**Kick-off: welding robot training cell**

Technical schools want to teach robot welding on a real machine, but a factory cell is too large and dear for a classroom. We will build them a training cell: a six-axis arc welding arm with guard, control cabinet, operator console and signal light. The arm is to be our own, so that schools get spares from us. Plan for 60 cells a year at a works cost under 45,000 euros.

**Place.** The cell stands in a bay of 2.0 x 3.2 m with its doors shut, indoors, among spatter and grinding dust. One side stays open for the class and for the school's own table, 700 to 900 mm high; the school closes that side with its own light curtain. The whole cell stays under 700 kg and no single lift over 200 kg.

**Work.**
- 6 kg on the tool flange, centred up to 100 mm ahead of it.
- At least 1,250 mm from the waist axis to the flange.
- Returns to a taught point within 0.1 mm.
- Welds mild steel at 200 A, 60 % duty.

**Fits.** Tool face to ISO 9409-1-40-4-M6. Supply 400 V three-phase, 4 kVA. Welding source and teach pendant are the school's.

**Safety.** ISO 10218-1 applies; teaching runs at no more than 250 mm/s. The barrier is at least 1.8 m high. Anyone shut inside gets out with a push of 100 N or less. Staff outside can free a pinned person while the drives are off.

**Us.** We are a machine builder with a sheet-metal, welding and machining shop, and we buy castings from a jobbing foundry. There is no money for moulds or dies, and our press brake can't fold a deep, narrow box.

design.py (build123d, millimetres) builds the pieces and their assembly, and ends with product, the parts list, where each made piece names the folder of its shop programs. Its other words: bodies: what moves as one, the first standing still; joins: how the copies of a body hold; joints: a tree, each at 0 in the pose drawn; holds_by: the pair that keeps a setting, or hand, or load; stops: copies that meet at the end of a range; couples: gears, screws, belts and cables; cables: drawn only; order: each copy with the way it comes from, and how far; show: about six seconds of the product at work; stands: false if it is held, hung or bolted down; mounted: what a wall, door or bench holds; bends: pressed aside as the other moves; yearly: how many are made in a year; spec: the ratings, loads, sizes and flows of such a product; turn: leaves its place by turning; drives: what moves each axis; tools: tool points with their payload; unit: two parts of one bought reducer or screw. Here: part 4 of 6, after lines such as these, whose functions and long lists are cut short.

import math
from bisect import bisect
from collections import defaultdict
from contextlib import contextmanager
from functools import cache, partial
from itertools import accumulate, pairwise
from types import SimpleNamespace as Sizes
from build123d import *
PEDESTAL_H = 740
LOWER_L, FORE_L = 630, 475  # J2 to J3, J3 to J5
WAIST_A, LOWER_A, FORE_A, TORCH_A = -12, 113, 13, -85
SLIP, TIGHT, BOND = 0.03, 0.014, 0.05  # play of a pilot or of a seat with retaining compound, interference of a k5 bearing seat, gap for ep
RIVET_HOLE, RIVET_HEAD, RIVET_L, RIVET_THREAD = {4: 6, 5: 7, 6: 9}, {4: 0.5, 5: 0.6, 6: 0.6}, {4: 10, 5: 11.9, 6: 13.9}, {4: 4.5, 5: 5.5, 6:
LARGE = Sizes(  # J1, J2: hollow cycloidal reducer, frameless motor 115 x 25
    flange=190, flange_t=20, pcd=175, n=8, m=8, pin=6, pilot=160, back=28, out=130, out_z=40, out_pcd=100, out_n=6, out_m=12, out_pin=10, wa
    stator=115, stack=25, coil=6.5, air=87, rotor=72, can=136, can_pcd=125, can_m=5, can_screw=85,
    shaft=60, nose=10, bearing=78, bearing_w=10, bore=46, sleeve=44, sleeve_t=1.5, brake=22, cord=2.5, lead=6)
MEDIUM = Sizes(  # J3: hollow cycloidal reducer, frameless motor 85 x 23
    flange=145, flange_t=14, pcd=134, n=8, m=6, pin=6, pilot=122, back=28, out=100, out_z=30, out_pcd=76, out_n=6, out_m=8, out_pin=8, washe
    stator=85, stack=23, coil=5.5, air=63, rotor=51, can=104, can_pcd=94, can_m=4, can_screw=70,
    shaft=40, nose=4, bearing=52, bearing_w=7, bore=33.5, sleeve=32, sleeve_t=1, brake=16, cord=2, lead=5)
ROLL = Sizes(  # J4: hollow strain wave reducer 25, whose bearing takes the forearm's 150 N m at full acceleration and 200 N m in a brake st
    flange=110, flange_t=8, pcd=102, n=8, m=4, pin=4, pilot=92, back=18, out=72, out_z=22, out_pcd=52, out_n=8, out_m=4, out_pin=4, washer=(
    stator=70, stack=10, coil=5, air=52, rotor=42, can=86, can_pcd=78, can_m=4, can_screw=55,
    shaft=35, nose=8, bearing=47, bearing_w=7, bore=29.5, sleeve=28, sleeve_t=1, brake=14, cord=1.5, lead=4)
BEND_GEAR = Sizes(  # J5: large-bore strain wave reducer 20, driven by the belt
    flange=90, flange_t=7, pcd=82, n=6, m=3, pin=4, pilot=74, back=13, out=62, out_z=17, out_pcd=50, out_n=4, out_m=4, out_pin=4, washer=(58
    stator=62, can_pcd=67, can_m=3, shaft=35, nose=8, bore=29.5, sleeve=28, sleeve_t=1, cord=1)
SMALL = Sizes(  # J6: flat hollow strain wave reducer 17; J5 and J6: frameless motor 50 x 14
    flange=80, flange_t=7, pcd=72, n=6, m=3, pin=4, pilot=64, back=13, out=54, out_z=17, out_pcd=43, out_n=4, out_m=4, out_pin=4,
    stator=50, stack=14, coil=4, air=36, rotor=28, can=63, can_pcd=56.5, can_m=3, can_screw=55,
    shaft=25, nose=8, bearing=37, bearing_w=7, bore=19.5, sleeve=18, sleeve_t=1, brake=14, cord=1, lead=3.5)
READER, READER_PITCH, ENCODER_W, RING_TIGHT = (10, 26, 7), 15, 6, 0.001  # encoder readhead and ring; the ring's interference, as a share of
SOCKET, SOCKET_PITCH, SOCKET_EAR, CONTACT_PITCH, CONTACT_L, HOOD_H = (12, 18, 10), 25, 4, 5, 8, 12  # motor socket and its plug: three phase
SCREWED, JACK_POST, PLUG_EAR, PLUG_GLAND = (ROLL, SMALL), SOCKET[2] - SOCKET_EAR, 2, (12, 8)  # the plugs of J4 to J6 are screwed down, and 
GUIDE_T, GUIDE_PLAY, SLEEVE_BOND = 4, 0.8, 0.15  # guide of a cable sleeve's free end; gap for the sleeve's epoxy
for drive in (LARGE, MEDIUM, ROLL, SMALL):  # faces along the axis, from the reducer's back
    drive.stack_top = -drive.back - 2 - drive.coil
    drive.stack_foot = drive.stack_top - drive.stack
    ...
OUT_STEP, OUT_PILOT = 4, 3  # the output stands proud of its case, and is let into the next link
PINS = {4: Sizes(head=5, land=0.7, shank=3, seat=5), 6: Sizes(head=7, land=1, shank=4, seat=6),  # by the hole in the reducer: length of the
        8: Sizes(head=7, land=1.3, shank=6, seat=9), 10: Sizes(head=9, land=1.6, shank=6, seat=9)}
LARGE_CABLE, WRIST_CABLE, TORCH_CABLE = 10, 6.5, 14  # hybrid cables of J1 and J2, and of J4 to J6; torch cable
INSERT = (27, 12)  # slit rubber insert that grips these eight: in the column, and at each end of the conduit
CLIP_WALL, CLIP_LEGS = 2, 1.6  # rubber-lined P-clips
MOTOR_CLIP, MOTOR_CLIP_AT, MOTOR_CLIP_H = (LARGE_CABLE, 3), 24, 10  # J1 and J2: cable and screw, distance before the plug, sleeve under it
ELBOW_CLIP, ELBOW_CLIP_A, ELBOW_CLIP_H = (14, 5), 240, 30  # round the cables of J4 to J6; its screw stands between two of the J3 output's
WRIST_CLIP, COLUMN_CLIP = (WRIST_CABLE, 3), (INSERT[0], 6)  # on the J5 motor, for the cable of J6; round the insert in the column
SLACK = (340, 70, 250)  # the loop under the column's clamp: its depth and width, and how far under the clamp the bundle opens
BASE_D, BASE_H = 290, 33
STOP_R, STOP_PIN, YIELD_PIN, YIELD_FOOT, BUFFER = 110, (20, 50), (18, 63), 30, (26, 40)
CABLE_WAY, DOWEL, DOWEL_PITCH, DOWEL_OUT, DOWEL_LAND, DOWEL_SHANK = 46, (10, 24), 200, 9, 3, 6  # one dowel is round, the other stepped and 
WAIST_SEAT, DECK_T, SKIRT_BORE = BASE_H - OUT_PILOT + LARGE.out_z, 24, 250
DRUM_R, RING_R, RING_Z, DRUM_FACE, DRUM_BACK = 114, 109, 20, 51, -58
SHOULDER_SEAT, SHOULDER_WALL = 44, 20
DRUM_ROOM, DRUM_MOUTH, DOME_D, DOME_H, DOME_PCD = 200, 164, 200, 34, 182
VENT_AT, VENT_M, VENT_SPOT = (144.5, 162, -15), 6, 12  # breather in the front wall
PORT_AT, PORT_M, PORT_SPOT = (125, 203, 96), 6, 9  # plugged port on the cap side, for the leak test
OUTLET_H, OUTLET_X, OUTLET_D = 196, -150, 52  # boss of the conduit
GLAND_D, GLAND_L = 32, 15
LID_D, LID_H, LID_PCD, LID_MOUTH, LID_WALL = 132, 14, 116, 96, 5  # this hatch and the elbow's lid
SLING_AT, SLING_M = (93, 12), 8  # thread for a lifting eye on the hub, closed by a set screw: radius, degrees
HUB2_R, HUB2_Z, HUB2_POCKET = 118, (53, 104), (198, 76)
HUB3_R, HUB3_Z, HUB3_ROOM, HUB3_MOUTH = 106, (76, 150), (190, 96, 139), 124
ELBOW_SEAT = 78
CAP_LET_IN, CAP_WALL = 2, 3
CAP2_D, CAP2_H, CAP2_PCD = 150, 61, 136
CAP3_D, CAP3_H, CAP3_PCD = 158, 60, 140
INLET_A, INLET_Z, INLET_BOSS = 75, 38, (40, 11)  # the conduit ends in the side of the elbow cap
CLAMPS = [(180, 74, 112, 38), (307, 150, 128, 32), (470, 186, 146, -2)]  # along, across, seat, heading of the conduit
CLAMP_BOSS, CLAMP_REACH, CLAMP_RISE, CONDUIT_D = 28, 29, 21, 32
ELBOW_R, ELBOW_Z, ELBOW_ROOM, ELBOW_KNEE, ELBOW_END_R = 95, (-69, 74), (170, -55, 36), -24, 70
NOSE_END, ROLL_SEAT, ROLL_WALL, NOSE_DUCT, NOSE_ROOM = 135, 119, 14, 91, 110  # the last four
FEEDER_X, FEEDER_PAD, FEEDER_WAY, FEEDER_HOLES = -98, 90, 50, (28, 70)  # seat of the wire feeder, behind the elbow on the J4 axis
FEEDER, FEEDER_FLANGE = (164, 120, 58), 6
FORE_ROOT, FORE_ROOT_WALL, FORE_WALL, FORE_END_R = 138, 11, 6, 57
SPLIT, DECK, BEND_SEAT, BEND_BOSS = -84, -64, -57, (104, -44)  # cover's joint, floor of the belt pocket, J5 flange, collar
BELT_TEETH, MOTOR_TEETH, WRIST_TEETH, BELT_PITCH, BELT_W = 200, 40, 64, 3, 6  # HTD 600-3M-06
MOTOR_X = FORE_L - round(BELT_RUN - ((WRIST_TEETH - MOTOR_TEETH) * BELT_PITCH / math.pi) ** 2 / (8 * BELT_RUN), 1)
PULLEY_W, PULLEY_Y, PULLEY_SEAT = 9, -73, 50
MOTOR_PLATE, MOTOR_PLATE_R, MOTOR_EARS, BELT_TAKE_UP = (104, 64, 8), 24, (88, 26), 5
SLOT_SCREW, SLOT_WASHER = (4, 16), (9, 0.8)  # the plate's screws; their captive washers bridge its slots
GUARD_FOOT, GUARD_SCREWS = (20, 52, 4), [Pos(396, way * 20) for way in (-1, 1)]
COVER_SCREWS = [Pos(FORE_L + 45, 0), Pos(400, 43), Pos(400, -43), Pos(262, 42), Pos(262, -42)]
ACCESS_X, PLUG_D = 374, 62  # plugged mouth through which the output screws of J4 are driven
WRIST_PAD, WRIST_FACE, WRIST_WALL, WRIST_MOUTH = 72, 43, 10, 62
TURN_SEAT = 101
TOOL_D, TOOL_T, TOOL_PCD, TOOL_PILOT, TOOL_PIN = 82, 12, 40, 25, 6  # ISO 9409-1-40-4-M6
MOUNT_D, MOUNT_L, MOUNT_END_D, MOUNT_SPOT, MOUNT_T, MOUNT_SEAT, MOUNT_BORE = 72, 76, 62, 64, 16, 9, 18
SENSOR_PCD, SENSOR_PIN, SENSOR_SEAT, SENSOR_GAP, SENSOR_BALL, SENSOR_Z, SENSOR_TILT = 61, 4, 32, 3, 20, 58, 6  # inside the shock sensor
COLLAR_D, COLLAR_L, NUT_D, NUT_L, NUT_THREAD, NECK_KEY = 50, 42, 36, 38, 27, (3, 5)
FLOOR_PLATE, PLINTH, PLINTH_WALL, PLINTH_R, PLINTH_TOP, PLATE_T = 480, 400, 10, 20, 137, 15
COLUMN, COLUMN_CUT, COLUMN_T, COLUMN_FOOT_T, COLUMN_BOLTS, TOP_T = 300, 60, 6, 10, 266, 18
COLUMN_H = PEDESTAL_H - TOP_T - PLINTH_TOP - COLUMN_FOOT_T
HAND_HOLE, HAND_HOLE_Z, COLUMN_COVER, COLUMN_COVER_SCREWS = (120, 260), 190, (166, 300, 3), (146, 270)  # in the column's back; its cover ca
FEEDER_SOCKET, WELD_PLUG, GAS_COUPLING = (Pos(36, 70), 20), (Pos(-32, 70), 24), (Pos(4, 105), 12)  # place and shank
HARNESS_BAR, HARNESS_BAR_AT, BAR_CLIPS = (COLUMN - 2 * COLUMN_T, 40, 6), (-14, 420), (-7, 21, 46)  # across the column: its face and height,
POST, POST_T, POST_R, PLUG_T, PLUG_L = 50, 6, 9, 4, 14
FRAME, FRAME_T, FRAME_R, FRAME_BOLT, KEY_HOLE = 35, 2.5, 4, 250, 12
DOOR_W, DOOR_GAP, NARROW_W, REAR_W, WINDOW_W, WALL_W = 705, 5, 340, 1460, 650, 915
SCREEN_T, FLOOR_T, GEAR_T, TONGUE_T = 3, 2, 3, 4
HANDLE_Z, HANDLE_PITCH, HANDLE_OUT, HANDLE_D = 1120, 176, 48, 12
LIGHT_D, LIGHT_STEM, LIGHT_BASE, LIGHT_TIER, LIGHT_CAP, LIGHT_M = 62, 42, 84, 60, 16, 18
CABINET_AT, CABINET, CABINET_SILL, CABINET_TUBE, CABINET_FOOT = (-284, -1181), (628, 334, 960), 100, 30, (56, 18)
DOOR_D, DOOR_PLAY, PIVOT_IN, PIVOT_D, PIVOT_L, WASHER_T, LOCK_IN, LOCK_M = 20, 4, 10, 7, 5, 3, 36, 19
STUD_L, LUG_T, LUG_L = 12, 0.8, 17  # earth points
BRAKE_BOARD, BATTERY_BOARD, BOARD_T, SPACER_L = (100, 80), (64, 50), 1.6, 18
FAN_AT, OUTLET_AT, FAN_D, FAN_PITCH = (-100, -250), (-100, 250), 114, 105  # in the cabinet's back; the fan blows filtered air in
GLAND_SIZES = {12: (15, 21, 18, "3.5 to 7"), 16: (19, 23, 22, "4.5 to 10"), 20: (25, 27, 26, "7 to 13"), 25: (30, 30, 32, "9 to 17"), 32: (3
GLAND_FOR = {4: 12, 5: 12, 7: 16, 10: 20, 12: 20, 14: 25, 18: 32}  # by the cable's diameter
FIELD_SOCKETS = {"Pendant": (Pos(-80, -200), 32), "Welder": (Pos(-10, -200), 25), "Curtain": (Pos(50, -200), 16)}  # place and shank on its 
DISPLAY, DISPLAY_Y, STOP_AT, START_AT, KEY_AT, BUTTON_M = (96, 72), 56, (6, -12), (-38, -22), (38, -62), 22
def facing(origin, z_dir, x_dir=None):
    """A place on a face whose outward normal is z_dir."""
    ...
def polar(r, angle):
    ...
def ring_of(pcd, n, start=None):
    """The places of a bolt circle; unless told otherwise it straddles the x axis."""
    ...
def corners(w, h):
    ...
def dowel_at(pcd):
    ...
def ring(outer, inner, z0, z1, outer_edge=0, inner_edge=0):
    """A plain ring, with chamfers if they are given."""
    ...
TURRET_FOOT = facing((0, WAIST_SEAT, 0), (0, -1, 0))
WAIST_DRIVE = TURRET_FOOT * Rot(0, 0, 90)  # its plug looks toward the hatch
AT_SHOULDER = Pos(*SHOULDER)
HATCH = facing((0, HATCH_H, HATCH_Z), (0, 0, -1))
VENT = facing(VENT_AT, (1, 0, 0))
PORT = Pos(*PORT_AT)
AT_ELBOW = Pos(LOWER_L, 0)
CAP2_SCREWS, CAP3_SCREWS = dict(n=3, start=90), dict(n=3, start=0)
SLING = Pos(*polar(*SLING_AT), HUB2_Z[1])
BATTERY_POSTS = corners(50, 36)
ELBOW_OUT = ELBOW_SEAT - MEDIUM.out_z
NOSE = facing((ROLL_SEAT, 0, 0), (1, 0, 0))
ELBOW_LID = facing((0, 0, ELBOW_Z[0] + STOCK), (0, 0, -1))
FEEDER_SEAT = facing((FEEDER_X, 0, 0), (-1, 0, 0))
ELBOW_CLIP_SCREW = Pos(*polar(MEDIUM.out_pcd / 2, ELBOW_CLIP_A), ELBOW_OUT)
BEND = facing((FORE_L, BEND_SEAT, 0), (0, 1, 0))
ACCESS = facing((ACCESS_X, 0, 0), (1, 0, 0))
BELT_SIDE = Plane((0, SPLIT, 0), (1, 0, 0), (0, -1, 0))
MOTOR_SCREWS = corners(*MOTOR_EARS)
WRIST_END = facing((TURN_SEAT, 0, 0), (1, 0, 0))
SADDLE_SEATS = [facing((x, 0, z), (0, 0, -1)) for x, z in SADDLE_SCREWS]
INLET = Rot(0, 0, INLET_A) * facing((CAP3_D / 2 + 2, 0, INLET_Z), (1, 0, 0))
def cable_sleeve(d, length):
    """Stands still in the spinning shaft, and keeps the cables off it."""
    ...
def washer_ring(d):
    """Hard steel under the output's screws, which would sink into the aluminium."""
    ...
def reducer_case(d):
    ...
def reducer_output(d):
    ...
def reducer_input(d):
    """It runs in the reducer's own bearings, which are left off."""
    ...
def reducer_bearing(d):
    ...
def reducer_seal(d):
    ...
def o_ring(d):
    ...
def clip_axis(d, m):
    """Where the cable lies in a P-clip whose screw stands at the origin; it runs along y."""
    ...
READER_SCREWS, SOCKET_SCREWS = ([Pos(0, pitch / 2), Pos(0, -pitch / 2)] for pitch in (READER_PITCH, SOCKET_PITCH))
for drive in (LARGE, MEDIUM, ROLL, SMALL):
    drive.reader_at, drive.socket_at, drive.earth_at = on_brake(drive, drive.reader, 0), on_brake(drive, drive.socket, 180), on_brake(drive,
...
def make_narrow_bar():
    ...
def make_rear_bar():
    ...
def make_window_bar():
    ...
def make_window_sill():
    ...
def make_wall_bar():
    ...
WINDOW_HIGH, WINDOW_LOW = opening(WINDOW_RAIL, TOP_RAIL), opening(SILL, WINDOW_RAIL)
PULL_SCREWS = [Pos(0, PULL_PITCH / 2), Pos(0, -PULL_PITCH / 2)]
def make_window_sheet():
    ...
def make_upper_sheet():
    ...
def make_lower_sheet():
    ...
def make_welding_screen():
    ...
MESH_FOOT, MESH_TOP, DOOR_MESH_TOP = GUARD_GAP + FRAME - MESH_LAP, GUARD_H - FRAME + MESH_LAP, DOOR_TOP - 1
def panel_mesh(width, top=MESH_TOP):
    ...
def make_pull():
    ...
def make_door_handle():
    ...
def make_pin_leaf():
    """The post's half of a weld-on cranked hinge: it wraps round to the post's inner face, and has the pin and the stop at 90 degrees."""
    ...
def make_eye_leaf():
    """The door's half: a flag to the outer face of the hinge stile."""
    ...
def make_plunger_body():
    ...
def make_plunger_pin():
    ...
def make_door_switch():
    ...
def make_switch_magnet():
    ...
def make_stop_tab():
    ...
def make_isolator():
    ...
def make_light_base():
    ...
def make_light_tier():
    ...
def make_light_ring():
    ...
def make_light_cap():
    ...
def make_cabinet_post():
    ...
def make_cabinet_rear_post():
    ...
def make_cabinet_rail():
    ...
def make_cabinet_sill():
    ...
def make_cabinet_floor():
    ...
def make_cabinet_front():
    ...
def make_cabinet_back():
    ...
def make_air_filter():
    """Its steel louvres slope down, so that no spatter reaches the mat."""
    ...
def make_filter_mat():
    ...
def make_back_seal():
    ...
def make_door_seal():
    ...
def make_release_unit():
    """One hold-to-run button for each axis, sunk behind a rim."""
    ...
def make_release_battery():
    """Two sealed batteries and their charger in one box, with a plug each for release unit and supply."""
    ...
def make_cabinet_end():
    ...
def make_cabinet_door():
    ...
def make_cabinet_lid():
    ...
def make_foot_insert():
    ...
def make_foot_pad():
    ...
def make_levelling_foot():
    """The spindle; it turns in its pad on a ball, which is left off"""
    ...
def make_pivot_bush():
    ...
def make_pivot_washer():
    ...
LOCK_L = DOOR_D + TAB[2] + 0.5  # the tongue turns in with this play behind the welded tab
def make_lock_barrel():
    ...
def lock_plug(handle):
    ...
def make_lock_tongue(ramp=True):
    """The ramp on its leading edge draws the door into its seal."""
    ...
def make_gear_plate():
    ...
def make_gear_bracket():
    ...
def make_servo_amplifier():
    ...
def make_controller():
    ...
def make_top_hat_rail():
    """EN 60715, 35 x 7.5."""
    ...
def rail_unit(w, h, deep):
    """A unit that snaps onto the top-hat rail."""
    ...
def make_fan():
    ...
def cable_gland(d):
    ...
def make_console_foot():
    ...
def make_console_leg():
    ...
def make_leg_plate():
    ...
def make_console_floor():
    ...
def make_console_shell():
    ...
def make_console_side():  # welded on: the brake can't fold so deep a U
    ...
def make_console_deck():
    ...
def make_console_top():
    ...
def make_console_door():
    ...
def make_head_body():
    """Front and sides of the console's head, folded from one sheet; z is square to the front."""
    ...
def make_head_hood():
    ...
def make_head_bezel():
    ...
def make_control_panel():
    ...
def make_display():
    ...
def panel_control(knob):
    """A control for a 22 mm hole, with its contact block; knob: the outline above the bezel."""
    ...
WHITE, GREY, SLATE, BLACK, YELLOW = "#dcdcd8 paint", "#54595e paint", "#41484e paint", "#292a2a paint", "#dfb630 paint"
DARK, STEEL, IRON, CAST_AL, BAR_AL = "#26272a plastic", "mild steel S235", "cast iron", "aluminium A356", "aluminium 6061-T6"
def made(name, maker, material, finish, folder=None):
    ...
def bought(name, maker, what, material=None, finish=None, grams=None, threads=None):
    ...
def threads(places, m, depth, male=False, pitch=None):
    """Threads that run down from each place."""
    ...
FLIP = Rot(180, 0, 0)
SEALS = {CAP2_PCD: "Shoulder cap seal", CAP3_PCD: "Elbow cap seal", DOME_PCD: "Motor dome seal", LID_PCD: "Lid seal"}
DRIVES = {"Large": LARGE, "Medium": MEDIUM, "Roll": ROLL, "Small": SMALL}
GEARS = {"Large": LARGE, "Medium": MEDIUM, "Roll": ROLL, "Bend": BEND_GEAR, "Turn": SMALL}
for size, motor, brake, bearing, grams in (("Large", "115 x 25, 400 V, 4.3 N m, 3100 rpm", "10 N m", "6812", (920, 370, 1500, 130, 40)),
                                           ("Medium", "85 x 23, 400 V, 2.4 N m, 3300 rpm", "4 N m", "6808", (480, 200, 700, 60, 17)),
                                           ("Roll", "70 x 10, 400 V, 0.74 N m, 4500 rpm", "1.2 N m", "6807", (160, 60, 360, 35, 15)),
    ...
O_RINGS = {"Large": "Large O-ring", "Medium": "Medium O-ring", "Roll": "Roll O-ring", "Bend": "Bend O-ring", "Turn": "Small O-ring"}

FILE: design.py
for size, what, grams in (("Large", "hollow cycloidal reducer 170, 105 to 1, 412 N m, bore 44", (5200, 3300, 350, 420)),
                          ("Medium", "hollow cycloidal reducer 120, 105 to 1, 167 N m, bore 32", (2500, 1700, 150, 200)),
                          ("Roll", "flat hollow strain wave reducer 25, 80 to 1, 63 N m, tilting moment 258 N m, bore 28", (900, 600, 95, 90)),
                          ("Bend", "large-bore strain wave reducer 20, 50 to 1, 25 N m, tilting moment 187 N m, bore 28", (400, 290, 75, 45)),
                          ("Turn", "flat hollow strain wave reducer 17, 50 to 1, 16 N m, tilting moment 124 N m, bore 18", (370, 200, 40, 40))):
    d = GEARS[size]
    bought(f"{size} reducer case", partial(reducer_case, d), what, "alloy steel", "grey steel", grams[0], threads([Pos(0, 0, -d.back) * FLIP * at for at in ring_of(d.can_pcd, 4)], d.can_m, 2.6 * d.can_m))
    bought(f"{size} reducer output", partial(reducer_output, d), what, "bearing steel", "bright steel", grams[1], threads([Pos(0, 0, d.out_z) * at for at in ring_of(d.out_pcd, d.out_n)], d.out_m, 2.2 * d.out_m))
    bought(f"{size} reducer input", partial(reducer_input, d), what, "alloy steel", "bright steel", grams[2])
    bought(f"{size} output bearing", partial(reducer_bearing, d), what, "bearing steel", "steel", grams[3])
    bought(f"{size} output seal", partial(reducer_seal, d), what, "rubber FKM", "brown rubber", d.out // 6)
    bought(O_RINGS[size], partial(o_ring, d), f"O-ring {d.pilot - 2 * d.cord:g} x {d.cord}", "rubber NBR", "black rubber", round(d.pilot * d.cord ** 2 / 320, 1))
    if d is not SMALL:
        made(f"{size} washer ring", partial(washer_ring, d), "wear steel 450 HB", "blackened steel")
for pin, p in PINS.items():
    bought(f"Dowel {pin}", partial(relieved_dowel, pin - SLIP, **vars(p)), f"relieved (diamond) locating pin {pin} x {p.head + p.seat}, head {SLIP} under size, shank {p.shank} n6, hardened and ground", "tool steel O1", "bright steel",
           round(0.0062 * (p.shank ** 2 * p.seat + 0.6 * pin ** 2 * p.head), 1))
bought("Encoder readhead", make_readhead, "multi-turn absolute encoder readhead, 19 bit, 5 V, two channels, safety rated PL d", "PBT-GF30", "green plastic", 6)
bought("Motor socket", partial(motor_socket, True), "keyed socket for motor, earth and brake, six contacts in closed cells, pitch 5, 500 V 12 A", "PBT-GF30 V0", "orange plastic", 5)
bought("Wrist socket", partial(motor_socket, False), "keyed socket for motor, earth and brake, six contacts in closed cells, pitch 5, 500 V 12 A, for a screwed plug", "PBT-GF30 V0", "orange plastic", 5)
bought("Wrist plug", make_wrist_plug, f"keyed screw-locked plug for motor, earth and brake, six contacts, pitch 5, 500 V 12 A, with a gland for a cable of {WRIST_CABLE}", "PA6 V0", "black plastic", 9)
bought("Jack post", partial(standoff, JACK_POST, 8, 5), f"jack post M3, {JACK_POST} high, thread 8", "brass", "nickel", 1.3, threads(CENTRE, 3, 8, True) + threads([Pos(0, 0, JACK_POST)], 3, 5))
for d, m in (MOTOR_CLIP, ELBOW_CLIP, WRIST_CLIP, COLUMN_CLIP):
    bought(f"P-clip {d:g}", partial(p_clip, d, m), f"rubber-lined steel P-clip {d:g}, {3 * m} wide, M{m}", STEEL, "zinc steel", round(0.025 * m * (d + 10) * 2, 1))
for (_, m), length in ((MOTOR_CLIP, MOTOR_CLIP_H), (ELBOW_CLIP, ELBOW_CLIP_H)):
    bought(f"Clip sleeve M{m}", partial(ring, 2 * m, m + 0.3, 0, length), f"spacer sleeve {2 * m} x {m + 0.3:g} x {length}", "aluminium", "aluminium", round(0.006 * m * m * length, 1))
bought("Cable insert", make_cable_insert, f"slit strain relief insert {INSERT[0]} x {INSERT[1]} for eight cables", "rubber NBR", "black rubber", 4)
bought("Motor plug", make_motor_plug, "keyed latching plug for motor, earth and brake, six contacts, pitch 5, 500 V 12 A", "PA6 V0", "black plastic", 7)
bought("Motor lug", make_motor_lug, "crimp ring terminal M3 with teeth, 0.5-1.5 mm2", "copper", "tin", 0.6)
SLEEVES = {**{size: (d, d.out_z - d.end + 3) for size, d in DRIVES.items()}, "Short": (BEND_GEAR, BEND_GEAR.out_z - PULLEY_Z - 1)}
for size, (d, length) in SLEEVES.items():  # the cables turn a corner at each end of the short one, so it is of nylon
    made(f"{size} cable sleeve", partial(cable_sleeve, d, length), *(("PA6", "white plastic") if size == "Short" else ("stainless steel 304", "stainless steel")))
made("Motor plate", make_motor_plate, BAR_AL, "aluminium")
bought("Washer screw", make_washer_screw, "socket head cap screw M4x16 with captive hardened washer 9 x 0.8, ISO 10644, class 10.9, with thread lock", "bolt steel 23MnB4", "blackened steel", 2.7,
       threads(CENTRE, SLOT_SCREW[0], SLOT_SCREW[1] - SLOT_WASHER[1], True))
made("Pulley shaft", make_pulley_shaft, "steel C45", "blackened steel")
PULLEYS = {"Motor pulley": (MOTOR_PULLEY_D, SMALL.shaft), "Wrist pulley": (WRIST_PULLEY_D, PULLEY_SEAT)}
for (name, (d, bore)), teeth, flanged, grams in zip(PULLEYS.items(), (MOTOR_TEETH, WRIST_TEETH), (False, True), (15, 25)):
    bought(name, partial(pulley, d, bore, flanged), f"timing pulley HTD 3M, {teeth} teeth, {'flanged' if flanged else 'plain'}, bore {bore} with flat", "aluminium", "aluminium", grams, threads([pulley_tap(d)], 3, (d - bore) / 2))
bought("Set screw", partial(set_screw, 3, 3, 1.5), "ISO4026 M3x3")
bought("Sling screw", partial(set_screw, SLING_M, 10, 4), f"ISO4026 M{SLING_M}x10")
bought("Port plug", partial(set_screw, PORT_M, 6, 3), f"ISO4026 M{PORT_M}x6")
bought("Belt", make_belt, f"timing belt HTD {BELT_TEETH * BELT_PITCH}-3M-{BELT_W:02}", "rubber CR", "black rubber", 8)
bought("Waist buffer", make_buffer, "polyurethane sleeve 26 x 40 for a pin of 18", "TPU", "black rubber", 14)
bought("Stop pin", partial(dowel, *STOP_PIN), "hardened dowel pin ISO 8734, 20 x 50", "bearing steel 100Cr6", "bright steel", 122)
made("Yield pin", make_yield_pin, "structural steel S355", "blackened steel")
bought("Breather", make_breather, "membrane breather M6", "stainless steel 303", "grey steel", 3, threads(CENTRE, VENT_M, 8, True))
bought("Blanking plug", make_blanking_plug, f"ribbed blanking plug for a hole of {PLUG_D}", "TPE", "#dcdcd8 plastic", 14)
bought("Wire feeder", make_wire_feeder, "robot wire feeder, four rolls, 24 V 60 W, with gas valve and a 1 kg spool of 0.8 wire", "aluminium", WHITE, 3600)
made("Tool flange", make_tool_flange, "steel C45", "blackened steel")
made("Torch mount", make_torch_mount, BAR_AL, "#3c3d3f paint")
SENSOR = f"insulated torch shock sensor, 200 A, sprung, gives way at 20 N m by {SENSOR_TILT} degrees, one break contact"
bought("Shock sensor", make_shock_sensor, SENSOR, "aluminium", "#3c3d3f paint", 560)
bought("Torch body", make_torch_body, SENSOR, "brass", "chrome", 620, threads([Pos(0, 0, COLLAR_L + 16)], NUT_THREAD, 16, True, 1.5))
NECK = "air-cooled swan neck 34 degrees, 200 A, with union nut, nozzle and M6 contact tip"
bought("Union nut", make_union_nut, NECK, "brass", "dark chrome", 140, threads([Pos(0, 0, 20)], NUT_THREAD, 18, False, 1.5))
bought("Swan neck", make_swan_neck, NECK, "copper", "#3a3b3d paint", 260, threads([NECK_END * Pos(0, 0, 12)], 14, 12, True, 1) + threads([NECK_END * Pos(0, 0, 42)], 6, 10))
bought("Gas nozzle", make_gas_nozzle, NECK, "copper", "#454546 paint", 55, threads([Pos(0, 0, 14)], 14, 14, False, 1))
bought("Contact tip", make_contact_tip, NECK, "copper", "copper", 9, threads([Pos(0, 0, 42)], 6, 8, True))
bought("Conduit gland", make_conduit_gland, "swivel conduit fitting M32 x 1.5", "PA6", DARK, 28, threads(CENTRE, GLAND_D, GLAND_L, True, 1.5))
bought("Conduit clamp", make_conduit_clamp, "slide-through conduit holder 32", "PA6", "black plastic", 20)
made("Battery board", make_battery_board, "FR4", "green")
made("Brake board", make_brake_board, "FR4", "green")
bought("Spacer", partial(standoff, SPACER_L, 6, 8), "hexagon standoff M3 x 18, male and female", "brass", "brass", 3, threads(CENTRE, 3, 6, True) + threads([Pos(0, 0, SPACER_L)], 3, 8))

for name, maker, finish in (
        ("Floor plate", make_floor_plate, BLACK), ("Plinth", make_plinth, BLACK), ("Plinth top", make_plinth_top, BLACK), ("Column foot", make_column_foot, BLACK), ("Column half", make_column_half, SLATE),
        ("Column back", make_column_back, SLATE), ("Column cover", make_column_cover, SLATE), ("Harness bar", make_harness_bar, SLATE), ("Top plate", make_top_plate, "#33373b paint"), ("Hinge post", make_hinge_post, YELLOW), ("Line post", make_line_post, YELLOW), ("Light post", make_light_post, YELLOW),
        *((maker.__name__[5:].replace("_", " ").capitalize(), maker, GREY) for maker in (
            make_corner_post, make_end_post, make_door_jamb, make_wall_jamb, make_door_header, make_post_foot, make_light_plate, make_stile, make_jamb_stile, make_end_stile, make_hinge_stile, make_lock_stile, make_door_rail, make_narrow_rail,
            make_door_cap, make_door_stop, make_door_grip, make_gear_bracket, make_rear_rail, make_window_top_rail, make_window_foot_rail, make_wall_rail, make_narrow_bar, make_rear_bar, make_window_bar, make_window_sill, make_wall_bar, make_window_sheet, make_upper_sheet,
            make_lower_sheet, make_stop_tab, make_cabinet_post, make_cabinet_rear_post, make_cabinet_rail, make_cabinet_sill, make_cabinet_floor, make_cabinet_front, make_cabinet_back, make_cabinet_end, make_cabinet_door,
            make_cabinet_lid, make_console_foot, make_console_leg, make_leg_plate, make_console_floor, make_console_shell, make_console_side, make_console_deck, make_console_top, make_console_door)),
        ("Gear plate", make_gear_plate, GREY), ("Lock tongue", make_lock_tongue, "zinc steel"), ("Control panel", make_control_panel, "#2f3133 paint")):
    made(name, maker, STEEL, finish)
made("Welding screen", make_welding_screen, "PC", "#44494d plastic")
for name, maker in (("Head body", make_head_body), ("Head hood", make_head_hood), ("Head bezel", make_head_bezel)):
    made(name, maker, STEEL, "#4a4e52 paint")
for name, maker in (("Door mesh", partial(panel_mesh, DOOR_W, DOOR_MESH_TOP)), ("Narrow mesh", partial(panel_mesh, NARROW_W)), ("Rear mesh", partial(panel_mesh, REAR_W)),
                    ("Window mesh", partial(mesh, WINDOW_W - 2 * FRAME, WINDOW_HIGH[1])), ("Sill mesh", partial(mesh, WINDOW_W - 2 * FRAME, WINDOW_LOW[1]))):
    bought(name, maker, f"welded wire mesh 20 x 100 x 3, cut to size for the {name[:-5].lower()} panel", STEEL, "#62676b paint")
for kind, what, grams in (("Motor", "16 B, 32 contacts and earth, 500 V 16 A", (210, 330)), ("Encoder", "10 B, 42 contacts and screen, 250 V 10 A", (170, 260))):
    for name, maker, mass in zip(("socket", "plug"), (trunk_socket, trunk_plug), grams):
        bought(f"{kind} trunk {name}", partial(maker, kind), f"heavy-duty rectangular connector, size {what}, keyed, with locking levers, IP65", "aluminium", "#6c7074 paint", mass)
for name, (_, m), what in (("Feeder", FEEDER_SOCKET, "7 contacts, 24 V 5 A"), ("Pendant", FIELD_SOCKETS["Pendant"], "19 contacts, 24 V 2 A"), ("Welder", FIELD_SOCKETS["Welder"], "12 contacts, 24 V 5 A"), ("Curtain", FIELD_SOCKETS["Curtain"], "8 contacts, 24 V 2 A")):
    bought(f"{name} socket", partial(round_socket, m), f"keyed circular panel socket M{m} x 1.5 with its plug, {what}", "brass", "nickel", round(m * m / 4), threads(CENTRE, m, 14, True, 1.5))
bought("Welding plug", make_welding_plug, "insulated panel plug for welding current, size 35-50, 400 A", "brass", "black rubber", 140, threads(CENTRE, WELD_PLUG[1], 16, True, 1.5))
bought("Gas coupling", make_gas_coupling, "bulkhead quick coupling for shielding gas, M12 x 1.5, hose 6 x 4", "brass", "brass", 45, threads(CENTRE, GAS_COUPLING[1], 12, True, 1.5))
bought("Post plug", make_post_plug, f"ribbed plug for square tube {POST} x {POST_T}", "LDPE", "#3b3e41 plastic", 14)
bought("Pull", make_pull, "bar pull 96, M4", "zinc", "#2f3235 paint", 110, threads([at * FLIP for at in PULL_SCREWS], 4, 9))
bought("Door handle", make_door_handle, "bow handle 176, M6", "stainless steel 304", "stainless steel", 220, threads([Pos(0, way * HANDLE_PITCH / 2) * FLIP for way in (-1, 1)], 6, 14))
bought("Hinge pin leaf", make_pin_leaf, "weld-on cranked hinge 76 with stop, for a post of 50", STEEL, "#33373b paint", 230)
bought("Hinge eye leaf", make_eye_leaf, "weld-on cranked hinge 76 with stop, for a post of 50", STEEL, "#33373b paint", 80)
bought("Latch body", make_plunger_body, "sprung index plunger M16 x 1.5, pin 8 with a 90 degree cone, 30 N", STEEL, "blackened steel", 50, threads(CENTRE, 16, FRAME, True, 1.5))
bought("Latch pin", make_plunger_pin, "sprung index plunger M16 x 1.5, pin 8 with a 90 degree cone, 30 N", STEEL, "#3b3e41 plastic", 35)
bought("Door switch", make_door_switch, "coded magnetic safety switch, two channels, 24 V, sure to close at 10 mm", "PBT-GF30", "#33373b plastic", 120)
bought("Switch magnet", make_switch_magnet, "coded magnet for a safety switch", "PBT-GF30", "#33373b plastic", 20)
bought("Isolator", make_isolator, "enclosed fused isolator, three poles, 400 V 32 A, with fuses 10 A gG", STEEL, GREY, 1900)
LIGHT = "stack light 62, 24 V 5 W, red, amber and green"
bought("Light base", make_light_base, LIGHT, "PC", "#d9dadb plastic", 160, threads(CENTRE, LIGHT_M, 10, True, 1.5))
for name, colour in (("Green tier", "#2f6b45"), ("Amber tier", "#d8921a"), ("Red tier", "#b5353a")):
    bought(name, make_light_tier, LIGHT, "PC", colour + " plastic", 45)
bought("Light ring", make_light_ring, LIGHT, "PC", "#d9dadb plastic", 12)
bought("Light cap", make_light_cap, LIGHT, "PC", "#c9cacc plastic", 25)
bought("Foot insert", make_foot_insert, "weld-in threaded insert M10 for square tube 30 x 2", STEEL, GREY, 120, threads([FLIP], 10, 26))
LEVELLING_FOOT = "bolt-down levelling foot 56, M10 x 24, with a hole for an M6 floor anchor"
bought("Foot pad", make_foot_pad, LEVELLING_FOOT, STEEL, "#3b3e41 paint", 135)
bought("Levelling foot", make_levelling_foot, LEVELLING_FOOT, STEEL, "#3b3e41 paint", 25, threads([Pos(0, 0, CABINET_FOOT[1] + 24)], 10, 24, True))
bought("Pivot bush", make_pivot_bush, "steel spacer 5.3 x 7 x 5", "stainless steel 304", "stainless steel", 0.6)
bought("Pivot washer", make_pivot_washer, "nylon washer 7.3 x 14 x 2", "PA6", "black plastic", 1)
for name, what, handle in (("Cabinet", "quarter-turn key lock M19 with detent", False), ("Console", "quarter-turn T-handle latch M19 with detent", True)):
    bought(f"{name} lock barrel", make_lock_barrel, what, "zinc", "#3b3e41 paint", 30, threads(CENTRE, LOCK_M, LOCK_L, True, 1))
    bought(f"{name} lock plug", partial(lock_plug, handle), what, "zinc", "#b9bcbe paint" if handle else "#3b3e41 paint", 150 if handle else 22, threads([Pos(0, 0, -LOCK_L - TONGUE_T) * FLIP], 4, 10))
for name, m, flats, pitch in (("Lock nut", LOCK_M, 24, 1), ("Button nut", BUTTON_M, 27, 1.5), ("Conduit nut", GLAND_D, 36, 1.5), ("Panel nut M24", WELD_PLUG[1], 30, 1.5), *((f"Panel nut M{m}", m, size[2], 1.5) for m, size in GLAND_SIZES.items())):
    bought(name, partial(hex_nut, m, flats, 4), f"panel nut M{m} x {pitch}", "brass", "nickel", round(0.034 * (0.866 * flats ** 2 - math.pi * m * m / 4)), threads([Pos(0, 0, 4)], m, 4, False, pitch))
for d, m in GLAND_FOR.items():
    bought(f"Cable gland {d}", partial(cable_gland, d), f"nylon cable gland M{m} x 1.5, IP68, for {GLAND_SIZES[m][3]} mm, tightened on {d}", "PA6", DARK, round(m * m / 32), threads(CENTRE, m, 9, True, 1.5))
for m, grams in ((4, 1.1), (5, 1.6), (6, 3.4)):
    bought(f"Rivet nut M{m}", partial(rivet_nut, m), f"blind rivet nut M{m}, reduced head, sheet 0.5-3, steel", STEEL, "zinc steel", grams, threads([Pos(0, 0, RIVET_THREAD[m] - RIVET_L[m])], m, RIVET_THREAD[m]))
bought("Earth stud", make_earth_stud, "earthing weld stud M5 x 12 with a contact flange of 13", STEEL, "copper", 2.5, threads([Pos(0, 0, STUD_L)], 5, STUD_L - LUG_T, True))
bought("Earth nut", partial(hex_nut, 5, 8, 4.7), "ISO4032 M5")
bought("Filter nut", partial(hex_nut, 4, 7, 3.2), "ISO4032 M4")
bought("Gear nut", partial(hex_nut, 6, 10, 5.2), "ISO4032 M6")
bought("Gear washer", partial(ring, 18, 6.4, 0, 1.6), "large washer M6, ISO 7093, 6.4 x 18 x 1.6", STEEL, "zinc steel", 2.8)
bought("Cable bush", make_cable_bush, "ribbed cable grommet for a hole of 12", "rubber", "black rubber", 1)
bought("Screen spacer", partial(ring, 8, 5.3, RIVET_HEAD[5], SCREEN_T), "steel spacer for M5, 8 x 5.3 x 2.4", STEEL, "zinc steel", 0.5)  # takes the screw's pull off the screen
bought("Screen washer", partial(ring, 15, 5.3, 0, 1.2), "large washer M5, ISO 7093, 5.3 x 15 x 1.2", STEEL, "zinc steel", 1.4)
bought("Earth lug", make_earth_lug, "crimp ring terminal M5, 4-6 mm2", "copper", "tin", 2)
bought("Earth lock washer", partial(ring, 9.2, 5.1, 0, 1.2), "spring lock washer M5, DIN 127 B, 5.1 x 9.2 x 1.2", STEEL, "zinc steel", 0.4)
bought("Tongue washer", partial(ring, 12, 4.3, 0, 1), "large washer M4, ISO 7093, 4.3 x 12 x 1", STEEL, "zinc steel", 0.8)
bought("Servo amplifier", make_servo_amplifier, "six-axis servo amplifier with mains filter, regeneration resistor for 2 kJ and safe torque off, 400 V 4 kVA with an adjustable limit, 25 A peak an axis, control supply 24 V 1.5 A", "aluminium", "#c4c6c8 paint", 11000)
bought("Controller", make_controller, "robot motion controller with welder interface and a two-channel safe motion module PL d, 24 V 40 W", "aluminium", "#2b3a55 paint", 1600)
bought("Top-hat rail", make_top_hat_rail, "top-hat rail 35 x 7.5, 220 long", STEEL, "zinc steel", 75)
bought("Power supply", partial(rail_unit, 60, 120, 120), "rail power supply 400 V to 24 V 10 A", "aluminium", "aluminium", 900)
bought("Contactor", partial(rail_unit, 45, 80, 90), "contactor, three poles, 400 V 18 A, with one make contact for 24 V 6 A and one mirror contact, coil 24 V", "PA6-GF30 V0", "#8d9092 plastic", 420)
bought("Safety relay", partial(rail_unit, 45, 100, 112), "configurable safety relay PL e, 20 inputs, four outputs, with mode selection and monitored reset, 24 V", "PC V0", "yellow plastic", 240)
bought("Fan", make_fan, "axial fan 120, 24 V 4 W", "PBT-GF30 V0", "black plastic", 170, threads([at * FLIP for at in corners(FAN_PITCH, FAN_PITCH)], 4, 25))
bought("Air filter", make_air_filter, "louvred steel filter grille 150 for a fan of 120, IP54", STEEL, GREY, 380)
bought("Filter mat", make_filter_mat, "flame-retardant filter mat G3, 134 square", "felt", "#e4e4e0 plastic", 6)
bought("Back seal", make_back_seal, "self-adhesive EPDM foam tape 5 x 0.9, laid in a frame", "foam", "black foam", 2)
bought("Door seal", make_door_seal, "self-adhesive EPDM foam strip 8 x 8, laid in a frame", "foam", "black foam", 18)
bought("Release unit", make_release_unit, "brake release unit, six hold-to-run change-over buttons, 24 V 2 A", "PC V0", "yellow plastic", 420)
bought("Release battery", make_release_battery, "back-up battery 24 V 1.2 Ah, sealed lead, with fuse 4 A and a charger for 24 V 0.2 A", "PC V0", "black plastic", 1700)
bought("Display", make_display, "touch display 4.3 inch, 24 V 4 W, clip-in", "ABS", "#3a3c3c plastic", 190)

for name, what, finish, knob in (("Emergency stop", "emergency stop 22, mushroom 40, two break contacts, 24 V", "#45474a plastic", [(10, 7), (10, 14), (20, 14), (20, 32, 14), (0, 32)]),
                                 ("Start button", "push button 22, mushroom 30, one make contact, 24 V", "#77797b plastic", [(9, 7), (9, 12), (15, 12), (15, 24, 9), (0, 24)]),
                                 ("Reset button", "flush push button 22, blue, one make contact, 24 V", "#2b5fa8 plastic", [(10, 7), (10, 9, 1), (0, 9)]),
                                 ("Key switch", "key selector 22 for teach and run, two channels, key free in both positions, 24 V", "#5d5f61 plastic", [(9, 7), (9, 11, 1), (0, 11)])):
    bought(name, partial(panel_control, knob), what, "PA6", finish, 60, threads(CENTRE, BUTTON_M, 16, True, 1.5))
bought("Base dowel", partial(dowel, DOWEL[0], DOWEL[1]), f"ISO2338 {DOWEL[0]}x{DOWEL[1]}")
bought("Diamond dowel", make_diamond_dowel, f"relieved locating pin {DOWEL[0]} x {DOWEL[1]}, shank {DOWEL_SHANK} n6, hardened and ground", "tool steel O1", "bright steel", 7)

# ======== Where each copy goes, what it is joined to, and in which order
PLACES, BODIES, JOINS, ORDER = defaultdict(list), defaultdict(list, frame=[]), [], []
steps = ORDER
X, Y, Z = Vector(1, 0, 0), Vector(0, 1, 0), Vector(0, 0, 1)


def way_of(at, way):
    return [round(v, 6) for v in (at * Pos(way)).position - at.position]


def copy(name, at, on):
    PLACES[name].append(at)
    BODIES[on].append(f"{name}-{len(PLACES[name])}")
    return BODIES[on][-1]


def step(names, at=Pos(), way=Z, travel=40, aside=None):
    """The copies come from way in the frame at; aside: the moves before that, in the cell's frame."""
    steps.append({"put": names, **({"path": [way_of(at, way * travel), *map(list, aside)]} if aside else {"from": way_of(at, way), "travel": travel})})
    return names


def put(name, at, on="frame", way=Z, travel=40, aside=None, **joined):
    """Places one copy, which comes from way in its own frame; joined: the kind of join and the copies that it holds to."""
    this = step([copy(name, at, on)], at, way, travel, aside)[0]
    JOINS.extend([this, other, kind] for kind, others in joined.items() for other in ([others] if isinstance(others, str) else others))
    return this


def put_all(name, at, places, on="frame", travel=20, aside=None):
    return step([copy(name, at * place, on) for place in places], at * places[0], Z, travel, aside)


def screws(m, length, at, places=CENTRE, on="frame", travel=None, aside=None):
    """Those of the arm are of class 12.9. There, and in pivots and locks, thread locker holds them and seals their holes."""
    bought(f"Screw M{m}x{length}", partial(cap_screw, m, length), f"ISO4762 M{m}x{length}")
    return put_all(f"Screw M{m}x{length}", at, places, on, travel or length + 2, aside)


def rivet_nuts(m, at, places, into, on="frame", aside=None):
    JOINS.extend([nut, into, "crimp"] for nut in put_all(f"Rivet nut M{m}", at, places, on, 14, aside))


EARTH = {}


def earth_point(name, at, onto, on="frame", aside=None):
    """A stud on a spot that is masked from the coat, with one lug; the lead leaves along x."""
    put("Earth stud", at, on, Z, 14, aside, weld=onto)
    for part, z in (("Earth lug", LUG_T), ("Earth lock washer", 2 * LUG_T), ("Earth nut", 2 * LUG_T + 1.2)):
        put(part, at * Pos(0, 0, z), on, Z, 14, aside)
    EARTH[name] = on, at


@contextmanager
def group(name, at=Pos(), way=Z, travel=100, aside=None):
    """What is put inside is built on the bench, and then comes from way in the frame at."""
    global steps
    outer, steps = steps, []
    yield
    outer.append({"group": name, "steps": steps})
    steps = outer
    step(["@" + name], at, way, travel, aside)


# ---- The links in the pose
MOUNT = Pos(0, 0, PEDESTAL_H)
TURRET = MOUNT * Rot(0, 0, WAIST_A) * Rot(90, 0, 0)
LOWER = TURRET * AT_SHOULDER * Rot(0, 0, LOWER_A)
ELBOW = LOWER * AT_ELBOW * Rot(0, 0, FORE_A - LOWER_A)
FORE = ELBOW * Rot(-90, 0, 0)
WRIST = ELBOW * Pos(FORE_L, 0) * Rot(0, 0, TORCH_A - FORE_A)
TORCH = WRIST * Pos(TURN_SEAT + SMALL.out_z + TOOL_T, 0) * Rot(0, 90, 0) * Rot(0, 0, 90)
FLANGE = TORCH * Pos(0, 0, -TOOL_T)
NECK_AT = TORCH * Pos(0, 0, MOUNT_L + COLLAR_L)
SEATS = {"waist": TURRET * WAIST_DRIVE, "shoulder": TURRET * AT_SHOULDER * Pos(0, 0, SHOULDER_SEAT), "elbow": LOWER * AT_ELBOW * facing((0, 0, ELBOW_SEAT), (0, 0, -1)),
         "roll": ELBOW * NOSE, "bend": FORE * BEND, "turn": WRIST * WRIST_END}
PLATE_AT = FORE * facing((MOTOR_X, DECK, 0), (0, -1, 0))
BEND_MOTOR = PLATE_AT * Pos(0, 0, SMALL.back) * Rot(0, 0, -90)  # its plug stands above the torch cable, its readhead below
CLAMP_AT = [LOWER * Pos(x, y, z) * Rot(0, 0, heading) for x, y, z, heading in CLAMPS]
ELBOW_CAP = LOWER * AT_ELBOW * Pos(0, 0, HUB3_Z[1] - CAP_LET_IN)
OUTLET = TURRET * facing((OUTLET_X, OUTLET_H, 0), (-1, 0, 0))
COLUMN_AT, BAR_AT = Pos(0, 0, PLINTH_TOP + COLUMN_FOOT_T), facing((0, *HARNESS_BAR_AT), (0, 1, 0))
UNITS, MOTORS, MOTOR_AT, CLIP_AT = {}, {}, {}, {}


# ---- The way of the harness, which places its clamps
def via(on, at, *points, bend=None):
    """Corners of a cable's way on one body, in the frame at."""
    return [(on, (at * (p if isinstance(p, Location) else Pos(*p))).position, bend) for p in points]


def beside(way, offset):
    """The same way for one cable of a bundle; offset is where it starts, and is carried round each corner."""
    out, offset = [], Vector(offset)
    heads = [(b[1] - a[1]).normalized() for a, b in pairwise(way)]
    for (on, p, bend), a, b in zip(way, [heads[0], *heads], [*heads, heads[-1]]):
        slide, inward = offset.dot(a + b) / (1 + a.dot(b)), b - a * a.dot(b)
        out.append((on, p + offset - a * slide, bend and bend - offset.dot(inward) / max(inward.length, 1e-6)))
        offset -= (a + b) * slide
    return out


# The conduit never crosses the forearm's sweep: it stays on the cap side, and what it holds goes on through the bore of J3.
RING, CAP_AXIS, SHOULDER_AXIS = Pos(0, CLAMP_REACH, CLAMP_RISE), ELBOW_CAP * Rot(0, 0, INLET_A), TURRET * AT_SHOULDER
CONDUIT = [*via("turret", TURRET, (OUTLET_X - 8, OUTLET_H, 0), (-290, OUTLET_H, 0), (-300, 66, -28), bend=59), *via("turret", TURRET, (-138, 78, 100), (-132, 208, 106), bend=78),
           *via("turret", TURRET, (-40, 228, 132), bend=96), *via("lower arm", TURRET, (40, 240, 132), (88, 305, 132), (92, 420, 132), bend=82),
           *(corner for at, before, after in zip(CLAMP_AT, (42, 45, 60), (40, 55, 30)) for corner in via("lower arm", at * RING, (-before, 0, 0), (after, 0, 0), bend=82 if at is CLAMP_AT[0] else 190)),
           *via("lower arm", CAP_AXIS, (228, 0, INLET_Z), (CAP3_D / 2 + 10, 0, INLET_Z), bend=96)]
BUNDLE_CLAMP = BAR_AT * BAR_SCREWS[0][1] * clip_axis(*COLUMN_CLIP)
HARNESS = [*via("frame", BUNDLE_CLAMP, (0, SLACK[2], SLACK[1]), (0, *SLACK[:2]), (0, SLACK[0], 0), (0, -INSERT[1], 0), bend=SLACK[1] / 2 - 0.5),
           *via("turret", TURRET, (BAR_CLIPS[0], WAIST_SEAT, 0), (BAR_CLIPS[0], 228, 0), (-88, OUTLET_H, 0), bend=33), *CONDUIT[1:-1],
           *via("lower arm", CAP_AXIS, (58, 0, INLET_Z), bend=33), *via("lower arm", CAP_AXIS, (-2.3, 0, INLET_Z + 12.5), bend=24.1), *via("elbow", CAP_AXIS, (-2.3, 0, ELBOW_OUT + 12 - HUB3_Z[1] + CAP_LET_IN))]


def in_bundle(r, angle):
    """The way of one of the conduit's cables, from the column to the end of the J3 bore."""
    return beside(HARNESS[::-1], way_of(CAP_AXIS, Vector(*polar(r, 180 - angle))))[::-1]


def fit_insert(at, on, way, **joined):
    """It is turned so that each of its holes lies on a cable."""
    p = at.position
    a, b, mark = min(((a[1], b[1], mark[1]) for (a, b), mark in zip(pairwise(HARNESS), in_bundle(1, 0))), key=lambda run: (p - run[0]).length + (run[1] - p).length - (run[1] - run[0]).length)
    head = (b - a).normalized()
    put("Cable insert", facing(p, tuple(head), mark - a - head * (mark - a).dot(head)), on, way, 36, **joined)


def fit_clip(name, clip, at, on, length, sleeve=0):
    """A P-clip under its screw, on a sleeve if it must stand off."""
    d, m = clip
    if sleeve:
        put(f"Clip sleeve M{m}", at, on, Z, 12)
    put(f"P-clip {d:g}", at * Pos(0, 0, sleeve), on, Z, 12)
    screws(m, length, at * Pos(0, 0, sleeve + CLIP_LEGS), on=on)
    CLIP_AT[name] = at * Pos(0, 0, sleeve) * clip_axis(d, m)


def fit_through(name, m, at, t):
    """A socket or gland in a sheet of t, with its nut behind."""
    put(name, at)
    put(f"Panel nut M{m}", at * Pos(0, 0, -t) * FLIP, travel=36)


# ---- Drives, covers and boards
def fit_dowel(pin, at, on, into):
    """The x of at points to or from the pilot, so the lands are turned square to it."""
    put(f"Dowel {pin}", at * Rot(0, 0, 90) * Pos(0, 0, -PINS[pin].seat), on, Z, PINS[pin].seat + 4, press=into)


def case_dowel(joint, kind, on, link):
    fit_dowel(GEARS[kind].pin, SEATS[joint] * dowel_at(GEARS[kind].pcd), on, link)


def output_dowel(kind, out, on, link):
    """Like the case's, it is pressed into the bare link on the bench and slips into the reducer: no press bears on a joint's bearings."""
    fit_dowel(GEARS[kind].out_pin, out * dowel_at(GEARS[kind].out_pcd) * FLIP, on, link)


def reducer(joint, kind, fixed, moving, out):
    """The closed reducer of a joint; out is the frame on its output face."""
    d, seat = GEARS[kind], SEATS[joint]
    parts = [copy(f"{kind} reducer case", seat, fixed), copy(f"{kind} reducer output", out * Pos(0, 0, -d.out_z), moving), copy(f"{kind} reducer input", seat, f"{joint} input"),
             copy(f"{kind} output bearing", seat, fixed), copy(f"{kind} output seal", seat, fixed)]
    UNITS[joint] = step(parts, seat, Z, 60)
    return parts


def motor(joint, size, seat, fixed, spinning):
    """Can, rear bearing, stator, and the shaft with its rotor."""
    d = DRIVES[size]
    can = put(f"{size} motor can", seat, fixed)
    at = seat * Pos(0, 0, d.wall - d.bearing_w)
    outer, inner = step([copy(f"{size} bearing outer ring", at, fixed), copy(f"{size} bearing inner ring", at, spinning)], seat, Z, 60)
    winding = put(f"{size} stator", seat, fixed, Z, 60, glue=can)
    with group(f"{joint} rotor", seat, Z, 110):
        shaft = put(f"{size} rotor shaft", seat, spinning, press=inner)
        magnets = put(f"{size} rotor", seat, spinning, -Z, 90, glue=shaft)
    JOINS.append([outer, can, "glue"])
    MOTORS[joint], MOTOR_AT[joint] = [winding, magnets], (d, fixed, seat)
    return shaft


def motor_back(joint, size, seat, fixed, spinning, shaft):
    """Brake, tie screws, encoder, the guide of the cable sleeve, earth lug, socket, plug and cable clip. On J5, which has no sleeve, the guide keeps the torch cable off the shaft."""
    d = DRIVES[size]
    step([copy(f"{size} brake", seat, fixed), copy(f"{size} brake disc", seat, spinning)], seat, -Z, 40)  # the disc floats on the shaft's flat
    screws(d.can_m, d.can_screw, seat * Pos(0, 0, d.brake_end) * FLIP, ring_of(d.can_pcd, 4), fixed)
    put(f"{size} encoder ring", seat, spinning, -Z, 12, press=shaft)
    put("Encoder readhead", seat * d.reader_at, fixed, Z, 12)
    put(f"{size} sleeve guide", seat * d.reader_at, fixed, Z, 12)
    guide_top, socket_at = seat * d.reader_at * Pos(0, 0, READER[2] + GUIDE_T + 1), seat * d.socket_at
    screws(3, 16, guide_top, READER_SCREWS[joint == "bend":], fixed)
    if joint == "bend":
        fit_clip("turn", WRIST_CLIP, guide_top * READER_SCREWS[0] * Rot(0, 0, 180), fixed, 20)
    put("Motor lug", seat * d.earth_at, fixed, Z, 12)
    screws(3, 6, seat * d.earth_at * Pos(0, 0, LUG_T), on=fixed)
    if d in SCREWED:
        put("Wrist socket", socket_at, fixed, Z, 12)
        put_all("Jack post", socket_at * Pos(0, 0, SOCKET_EAR), SOCKET_SCREWS, fixed, 12)
        put("Wrist plug", socket_at, fixed, Z, 12)
        screws(3, 6, socket_at * Pos(0, 0, SOCKET[2] + PLUG_EAR), SOCKET_SCREWS, fixed)
    else:
        socket = put("Motor socket", socket_at, fixed, Z, 12)
        screws(3, 8, socket_at * Pos(0, 0, SOCKET_EAR), SOCKET_SCREWS, fixed)
        put("Motor plug", socket_at, fixed, Z, 12, snap=socket)
    if d is LARGE:
        fit_clip(joint, MOTOR_CLIP, seat * d.clip_at, fixed, 16, MOTOR_CLIP_H)


def drive(joint, size, kind, fixed, moving, out, case_screw):
    """A whole drive, built on the bench, slid into its link onto a dowel, and screwed down."""
    d, seat, spinning = DRIVES[size], SEATS[joint], f"{joint} input"
    with group(f"{joint} drive", seat, Z, 210):
        shaft = motor(joint, size, seat, fixed, spinning)
        _, output, hub, *_ = reducer(joint, kind, fixed, moving, out)
        JOINS.append([hub, shaft, "glue"])  # retaining compound, 25 N/mm2 in shear: the smallest nose holds 400 N m
        motor_back(joint, size, seat, fixed, spinning, shaft)
        put(f"{size} cable sleeve", out, moving, Z, 160, glue=output)
        put(O_RINGS[kind], seat, fixed, -Z, 140)
    screws(d.m, case_screw, seat * Pos(0, 0, d.flange_t), ring_of(d.pcd, d.n), fixed)


def output_screws(kind, length, out, wall, on, washer=True):
    d = GEARS[kind]
    if washer:
        put(f"{kind} washer ring", out * Pos(0, 0, wall), on, Z, 20)
    screws(d.out_m, length, out * Pos(0, 0, wall + (d.washer[2] if washer else 0)), ring_of(d.out_pcd, d.out_n), on)


def fit_pulley(name, at, on, way, travel, aside=None):
    (d, bore), wheel = PULLEYS[name], put(name, at, on, way, travel)
    put("Set screw", at * pulley_tap(d) * Pos(0, 0, 3 + (bore - SLIP - d) / 2), on, Z, 14, aside)
    return wheel


def fit_cover(name, at, pcd, on, travel, **pattern):
    with group(name.lower(), at, Z, travel):
        put(SEALS[pcd], at, on, -Z, 6, glue=put(name, at, on))
        if name == "Elbow cap":
            gland = put("Conduit gland", at * INLET, on)
            put("Conduit nut", at * INLET * Pos(0, 0, -INLET_BOSS[1]) * FLIP, on, travel=24, aside=[way_of(at, -80 * Z)])
            fit_insert(at * INLET * Pos(0, 0, -INSERT[1] / 2), on, -Z, press=gland)
    screws(4, 14, at * Pos(0, 0, 6), ring_of(pcd, **pattern), on)


def fit_board(name, at, posts, on, board_at=Pos()):
    put_all("Spacer", at, posts, on)
    put(name, at * board_at * Pos(0, 0, SPACER_L), on)
    screws(3, 8, at * Pos(0, 0, SPACER_L + BOARD_T), posts, on)


# ---- Pedestal
floor = put("Floor plate", Pos())
plinth = put("Plinth", Pos(0, 0, PLATE_T) * Rot(0, -90, 0), way=X, weld=floor)
put("Plinth top", Pos(0, 0, PLINTH_TOP - PLATE_T), weld=plinth)
with group("column"):
    foot = put("Column foot", Pos(0, 0, PLINTH_TOP))
    back = put("Column back", COLUMN_AT, weld=foot)
    earth_point("column", facing((COLUMN / 2 - COLUMN_T, 30, PLINTH_TOP + HAND_HOLE_Z), (-1, 0, 0), (0, 0, -1)), back)
    front = put("Column half", COLUMN_AT * Rot(0, 0, 180), way=Y, weld=[foot, back])
    put("Harness bar", BAR_AT * Pos(0, 0, -HARNESS_BAR[2]), way=-Y, travel=COLUMN_H, weld=front)
    top_plate = put("Top plate", MOUNT * Pos(0, 0, -TOP_T), weld=[back, front])
for way, pin, at in zip((-1, 1), ("Base dowel", "Diamond dowel"), TOP_DOWELS):
    screws(12, 25, COLUMN_AT, corners(COLUMN_BOLTS, COLUMN_BOLTS)[way + 1:way + 3], aside=[X * way * COLUMN])
    put(pin, MOUNT * at * Pos(0, 0, DOWEL_OUT - DOWEL[1]), press=top_plate)

# ---- Arm
with group("arm", travel=60):
    turret = put("Turret", TURRET, "turret")
    for joint in ("waist", "shoulder"):
        case_dowel(joint, "Large", "turret", turret)
    WAIST_OUT = MOUNT * Pos(0, 0, BASE_H - OUT_PILOT) * FLIP
    drive("waist", "Large", "Large", "turret", "frame", WAIST_OUT, 40)
    put("Stop pin", TURRET * TURRET_FOOT * Pos(STOP_R, 0, -DECK_T), "turret", Z, 70, glue=turret)
    put("Breather", TURRET * VENT, "turret", Z, 12)
    put("Port plug", TURRET * PORT, "turret", Z, 20, glue=turret)
    with group("base", way=-Z, travel=60):
        base = put("Base", MOUNT)
        output_dowel("Large", WAIST_OUT, "frame", base)
        pin = put("Yield pin", MOUNT * Pos(-STOP_R, 0), glue=base)
        put("Waist buffer", MOUNT * Pos(-STOP_R, 0, YIELD_PIN[1] - BUFFER[1]), travel=45, press=pin)
    output_screws("Large", 35, WAIST_OUT, BASE_H - OUT_PILOT - 13, "frame", washer=False)
    SHOULDER_OUT = LOWER * Pos(0, 0, SHOULDER_SEAT + LARGE.out_z)
    drive("shoulder", "Large", "Large", "turret", "lower arm", SHOULDER_OUT, 35)
    fit_insert(OUTLET * Pos(0, 0, -INSERT[1] / 2), "turret", Z, press=put("Conduit gland", OUTLET, "turret"))
    with group("lower arm", LOWER, Z, 60):
        lower_arm = put("Lower arm", LOWER, "lower arm")
        output_dowel("Large", SHOULDER_OUT, "lower arm", lower_arm)
        case_dowel("elbow", "Medium", "lower arm", lower_arm)
        put("Sling screw", LOWER * SLING, "lower arm", Z, 12, glue=lower_arm)
        ELBOW_OUT_AT = ELBOW * Pos(0, 0, ELBOW_OUT) * FLIP
        drive("elbow", "Medium", "Medium", "lower arm", "elbow", ELBOW_OUT_AT, 30)
    HUB_FACE = LOWER * Pos(0, 0, HUB2_Z[1] - CAP_LET_IN)
    output_screws("Large", 40, SHOULDER_OUT, HUB2_Z[1] - CAP_LET_IN - SHOULDER_SEAT - LARGE.out_z, "lower arm")
    fit_board("Battery board", HUB_FACE, BATTERY_POSTS, "lower arm")
    with group("elbow housing", ELBOW, -Z, 40):
        elbow = put("Elbow housing", ELBOW, "elbow")
        output_dowel("Medium", ELBOW_OUT_AT, "elbow", elbow)
        case_dowel("roll", "Roll", "elbow", elbow)
    output_screws("Medium", 30, ELBOW_OUT_AT, ELBOW_OUT - ELBOW_ROOM[2], "elbow")
    fit_clip("elbow", ELBOW_CLIP, ELBOW * ELBOW_CLIP_SCREW * facing((0, 0, ELBOW_ROOM[2] - MEDIUM.washer[2] - ELBOW_OUT), (0, 0, -1), (0, 1, 0)), "elbow", 45, ELBOW_CLIP_H)
    ROLL_OUT = FORE * facing((ROLL_SEAT + ROLL.out_z, 0, 0), (1, 0, 0))
    drive("roll", "Roll", "Roll", "elbow", "forearm", ROLL_OUT, 20)
    with group("forearm", FORE, X, 20):
        forearm = put("Forearm", FORE, "forearm")
        output_dowel("Roll", ROLL_OUT, "forearm", forearm)
        case_dowel("bend", "Bend", "forearm", forearm)
    output_screws("Roll", 20, ROLL_OUT, FORE_ROOT_WALL, "forearm")
    put("Blanking plug", FORE * ACCESS, "forearm", Z, 12, press=forearm)
    BEND_OUT = WRIST * Pos(0, 0, WRIST_FACE - OUT_PILOT) * FLIP
    with group("bend gear", SEATS["bend"], Z, 60):
        _, output, hub, *_ = reducer("bend", "Bend", "forearm", "wrist", BEND_OUT)
        put("Pulley shaft", SEATS["bend"], "bend input", -Z, 30, glue=hub)
        put("Short cable sleeve", BEND_OUT, "wrist", Z, 40, glue=output)
        put(O_RINGS["Bend"], SEATS["bend"], "forearm", -Z, 40)
    screws(BEND_GEAR.m, 14, SEATS["bend"] * Pos(0, 0, BEND_GEAR.flange_t), ring_of(BEND_GEAR.pcd, BEND_GEAR.n), "forearm")
    wrist_pulley = fit_pulley("Wrist pulley", SEATS["bend"] * Pos(0, 0, PULLEY_Z - PULLEY_W), "bend input", -Z, 30, [way_of(FORE, -120 * Y)])
    with group("bend motor", BEND_MOTOR, Z, 110):
        shaft = motor("bend", "Small", BEND_MOTOR, "forearm", "bend rotor")
        with group("motor plate", BEND_MOTOR, Z, 30):
            motor_plate = put("Motor plate", PLATE_AT, "forearm")
            outer, inner = step([copy("Small bearing outer ring", PLATE_AT, "forearm"), copy("Small bearing inner ring", PLATE_AT, "bend rotor")], PLATE_AT, -Z, 12)
        JOINS += [[outer, motor_plate, "glue"], [inner, shaft, "glue"]]
        motor_back("bend", "Small", BEND_MOTOR, "forearm", "bend rotor", shaft)
        motor_pulley = fit_pulley("Motor pulley", BEND_MOTOR * Pos(0, 0, MOTOR_SEAT - PULLEY_Y), "bend rotor", Z, 16)
    put_all("Washer screw", PLATE_AT * Pos(0, 0, MOTOR_PLATE[2]), MOTOR_SCREWS, "forearm")
    put("Belt guard", FORE * Location(BELT_SIDE), "forearm", Z, 30)
    screws(4, 12, FORE * Location(BELT_SIDE) * Pos(0, 0, SPLIT - DECK + GUARD_FOOT[2]), GUARD_SCREWS, "forearm", 36)
    belt = copy("Belt", FORE * facing((FORE_L, PULLEY_Y - PULLEY_W / 2, 0), (0, -1, 0)), "forearm")
    steps.append({"put": [belt], "in_place": "wound"})  # looped over guard, cables and flanged pulley, and slid onto the plain one; it comes off the same way
    with group("wrist", WRIST, -Z, 20):
        wrist = put("Wrist", WRIST, "wrist")
        output_dowel("Bend", BEND_OUT, "wrist", wrist)
        case_dowel("turn", "Turn", "wrist", wrist)
    output_screws("Bend", 20, BEND_OUT, WRIST_WALL, "wrist")
    drive("turn", "Small", "Turn", "wrist", "flange", FLANGE, 14)
    put("Wrist cap", WRIST, "wrist", -Z, 30)  # this and the belt cover are bedded in liquid gasket, which is left off
    screws(3, 12, WRIST, [at * Pos(0, 0, 5.5) for at in SADDLE_SEATS], "wrist")
    with group("tool flange", FLANGE, Z, 20):
        tool_flange = put("Tool flange", FLANGE, "flange")
        output_dowel("Turn", FLANGE, "flange", tool_flange)
    output_screws("Turn", 14, FLANGE, TOOL_T - 4.5, "flange", washer=False)  # their heads are turned down to 6.6, to stay inside the rim
    put("Belt cover", FORE, "forearm", -Y, 30)
    screws(4, 10, FORE * Location(BELT_SIDE) * Pos(0, 0, 4), COVER_SCREWS, "forearm")
    for at in CLAMP_AT:
        put("Conduit clamp", at, "lower arm")
        screws(5, 20, at * Pos(0, 0, 10), on="lower arm")
    fit_cover("Shoulder cap", HUB_FACE, CAP2_PCD, "lower arm", 60, **CAP2_SCREWS)
    fit_cover("Elbow cap", ELBOW_CAP, CAP3_PCD, "lower arm", 60, **CAP3_SCREWS)
    put("Wire feeder", ELBOW * FEEDER_SEAT, "elbow", Z, 30)
    for k, way in enumerate((-Y, Y)):
        screws(5, 16, ELBOW * FEEDER_SEAT * Pos(0, 0, FEEDER_FLANGE), corners(*FEEDER_HOLES)[k::2], "elbow", aside=[way_of(ELBOW * FEEDER_SEAT, 40 * way)])
    fit_cover("Motor dome", TURRET * AT_SHOULDER * facing((0, 0, DRUM_BACK + CAP_LET_IN), (0, 0, -1)), DOME_PCD, "turret", 40, n=4)
    fit_cover("Elbow lid", ELBOW * ELBOW_LID, LID_PCD, "elbow", 20, n=4)
    fit_cover("Turret hatch", TURRET * HATCH, LID_PCD, "turret", 20, n=4)
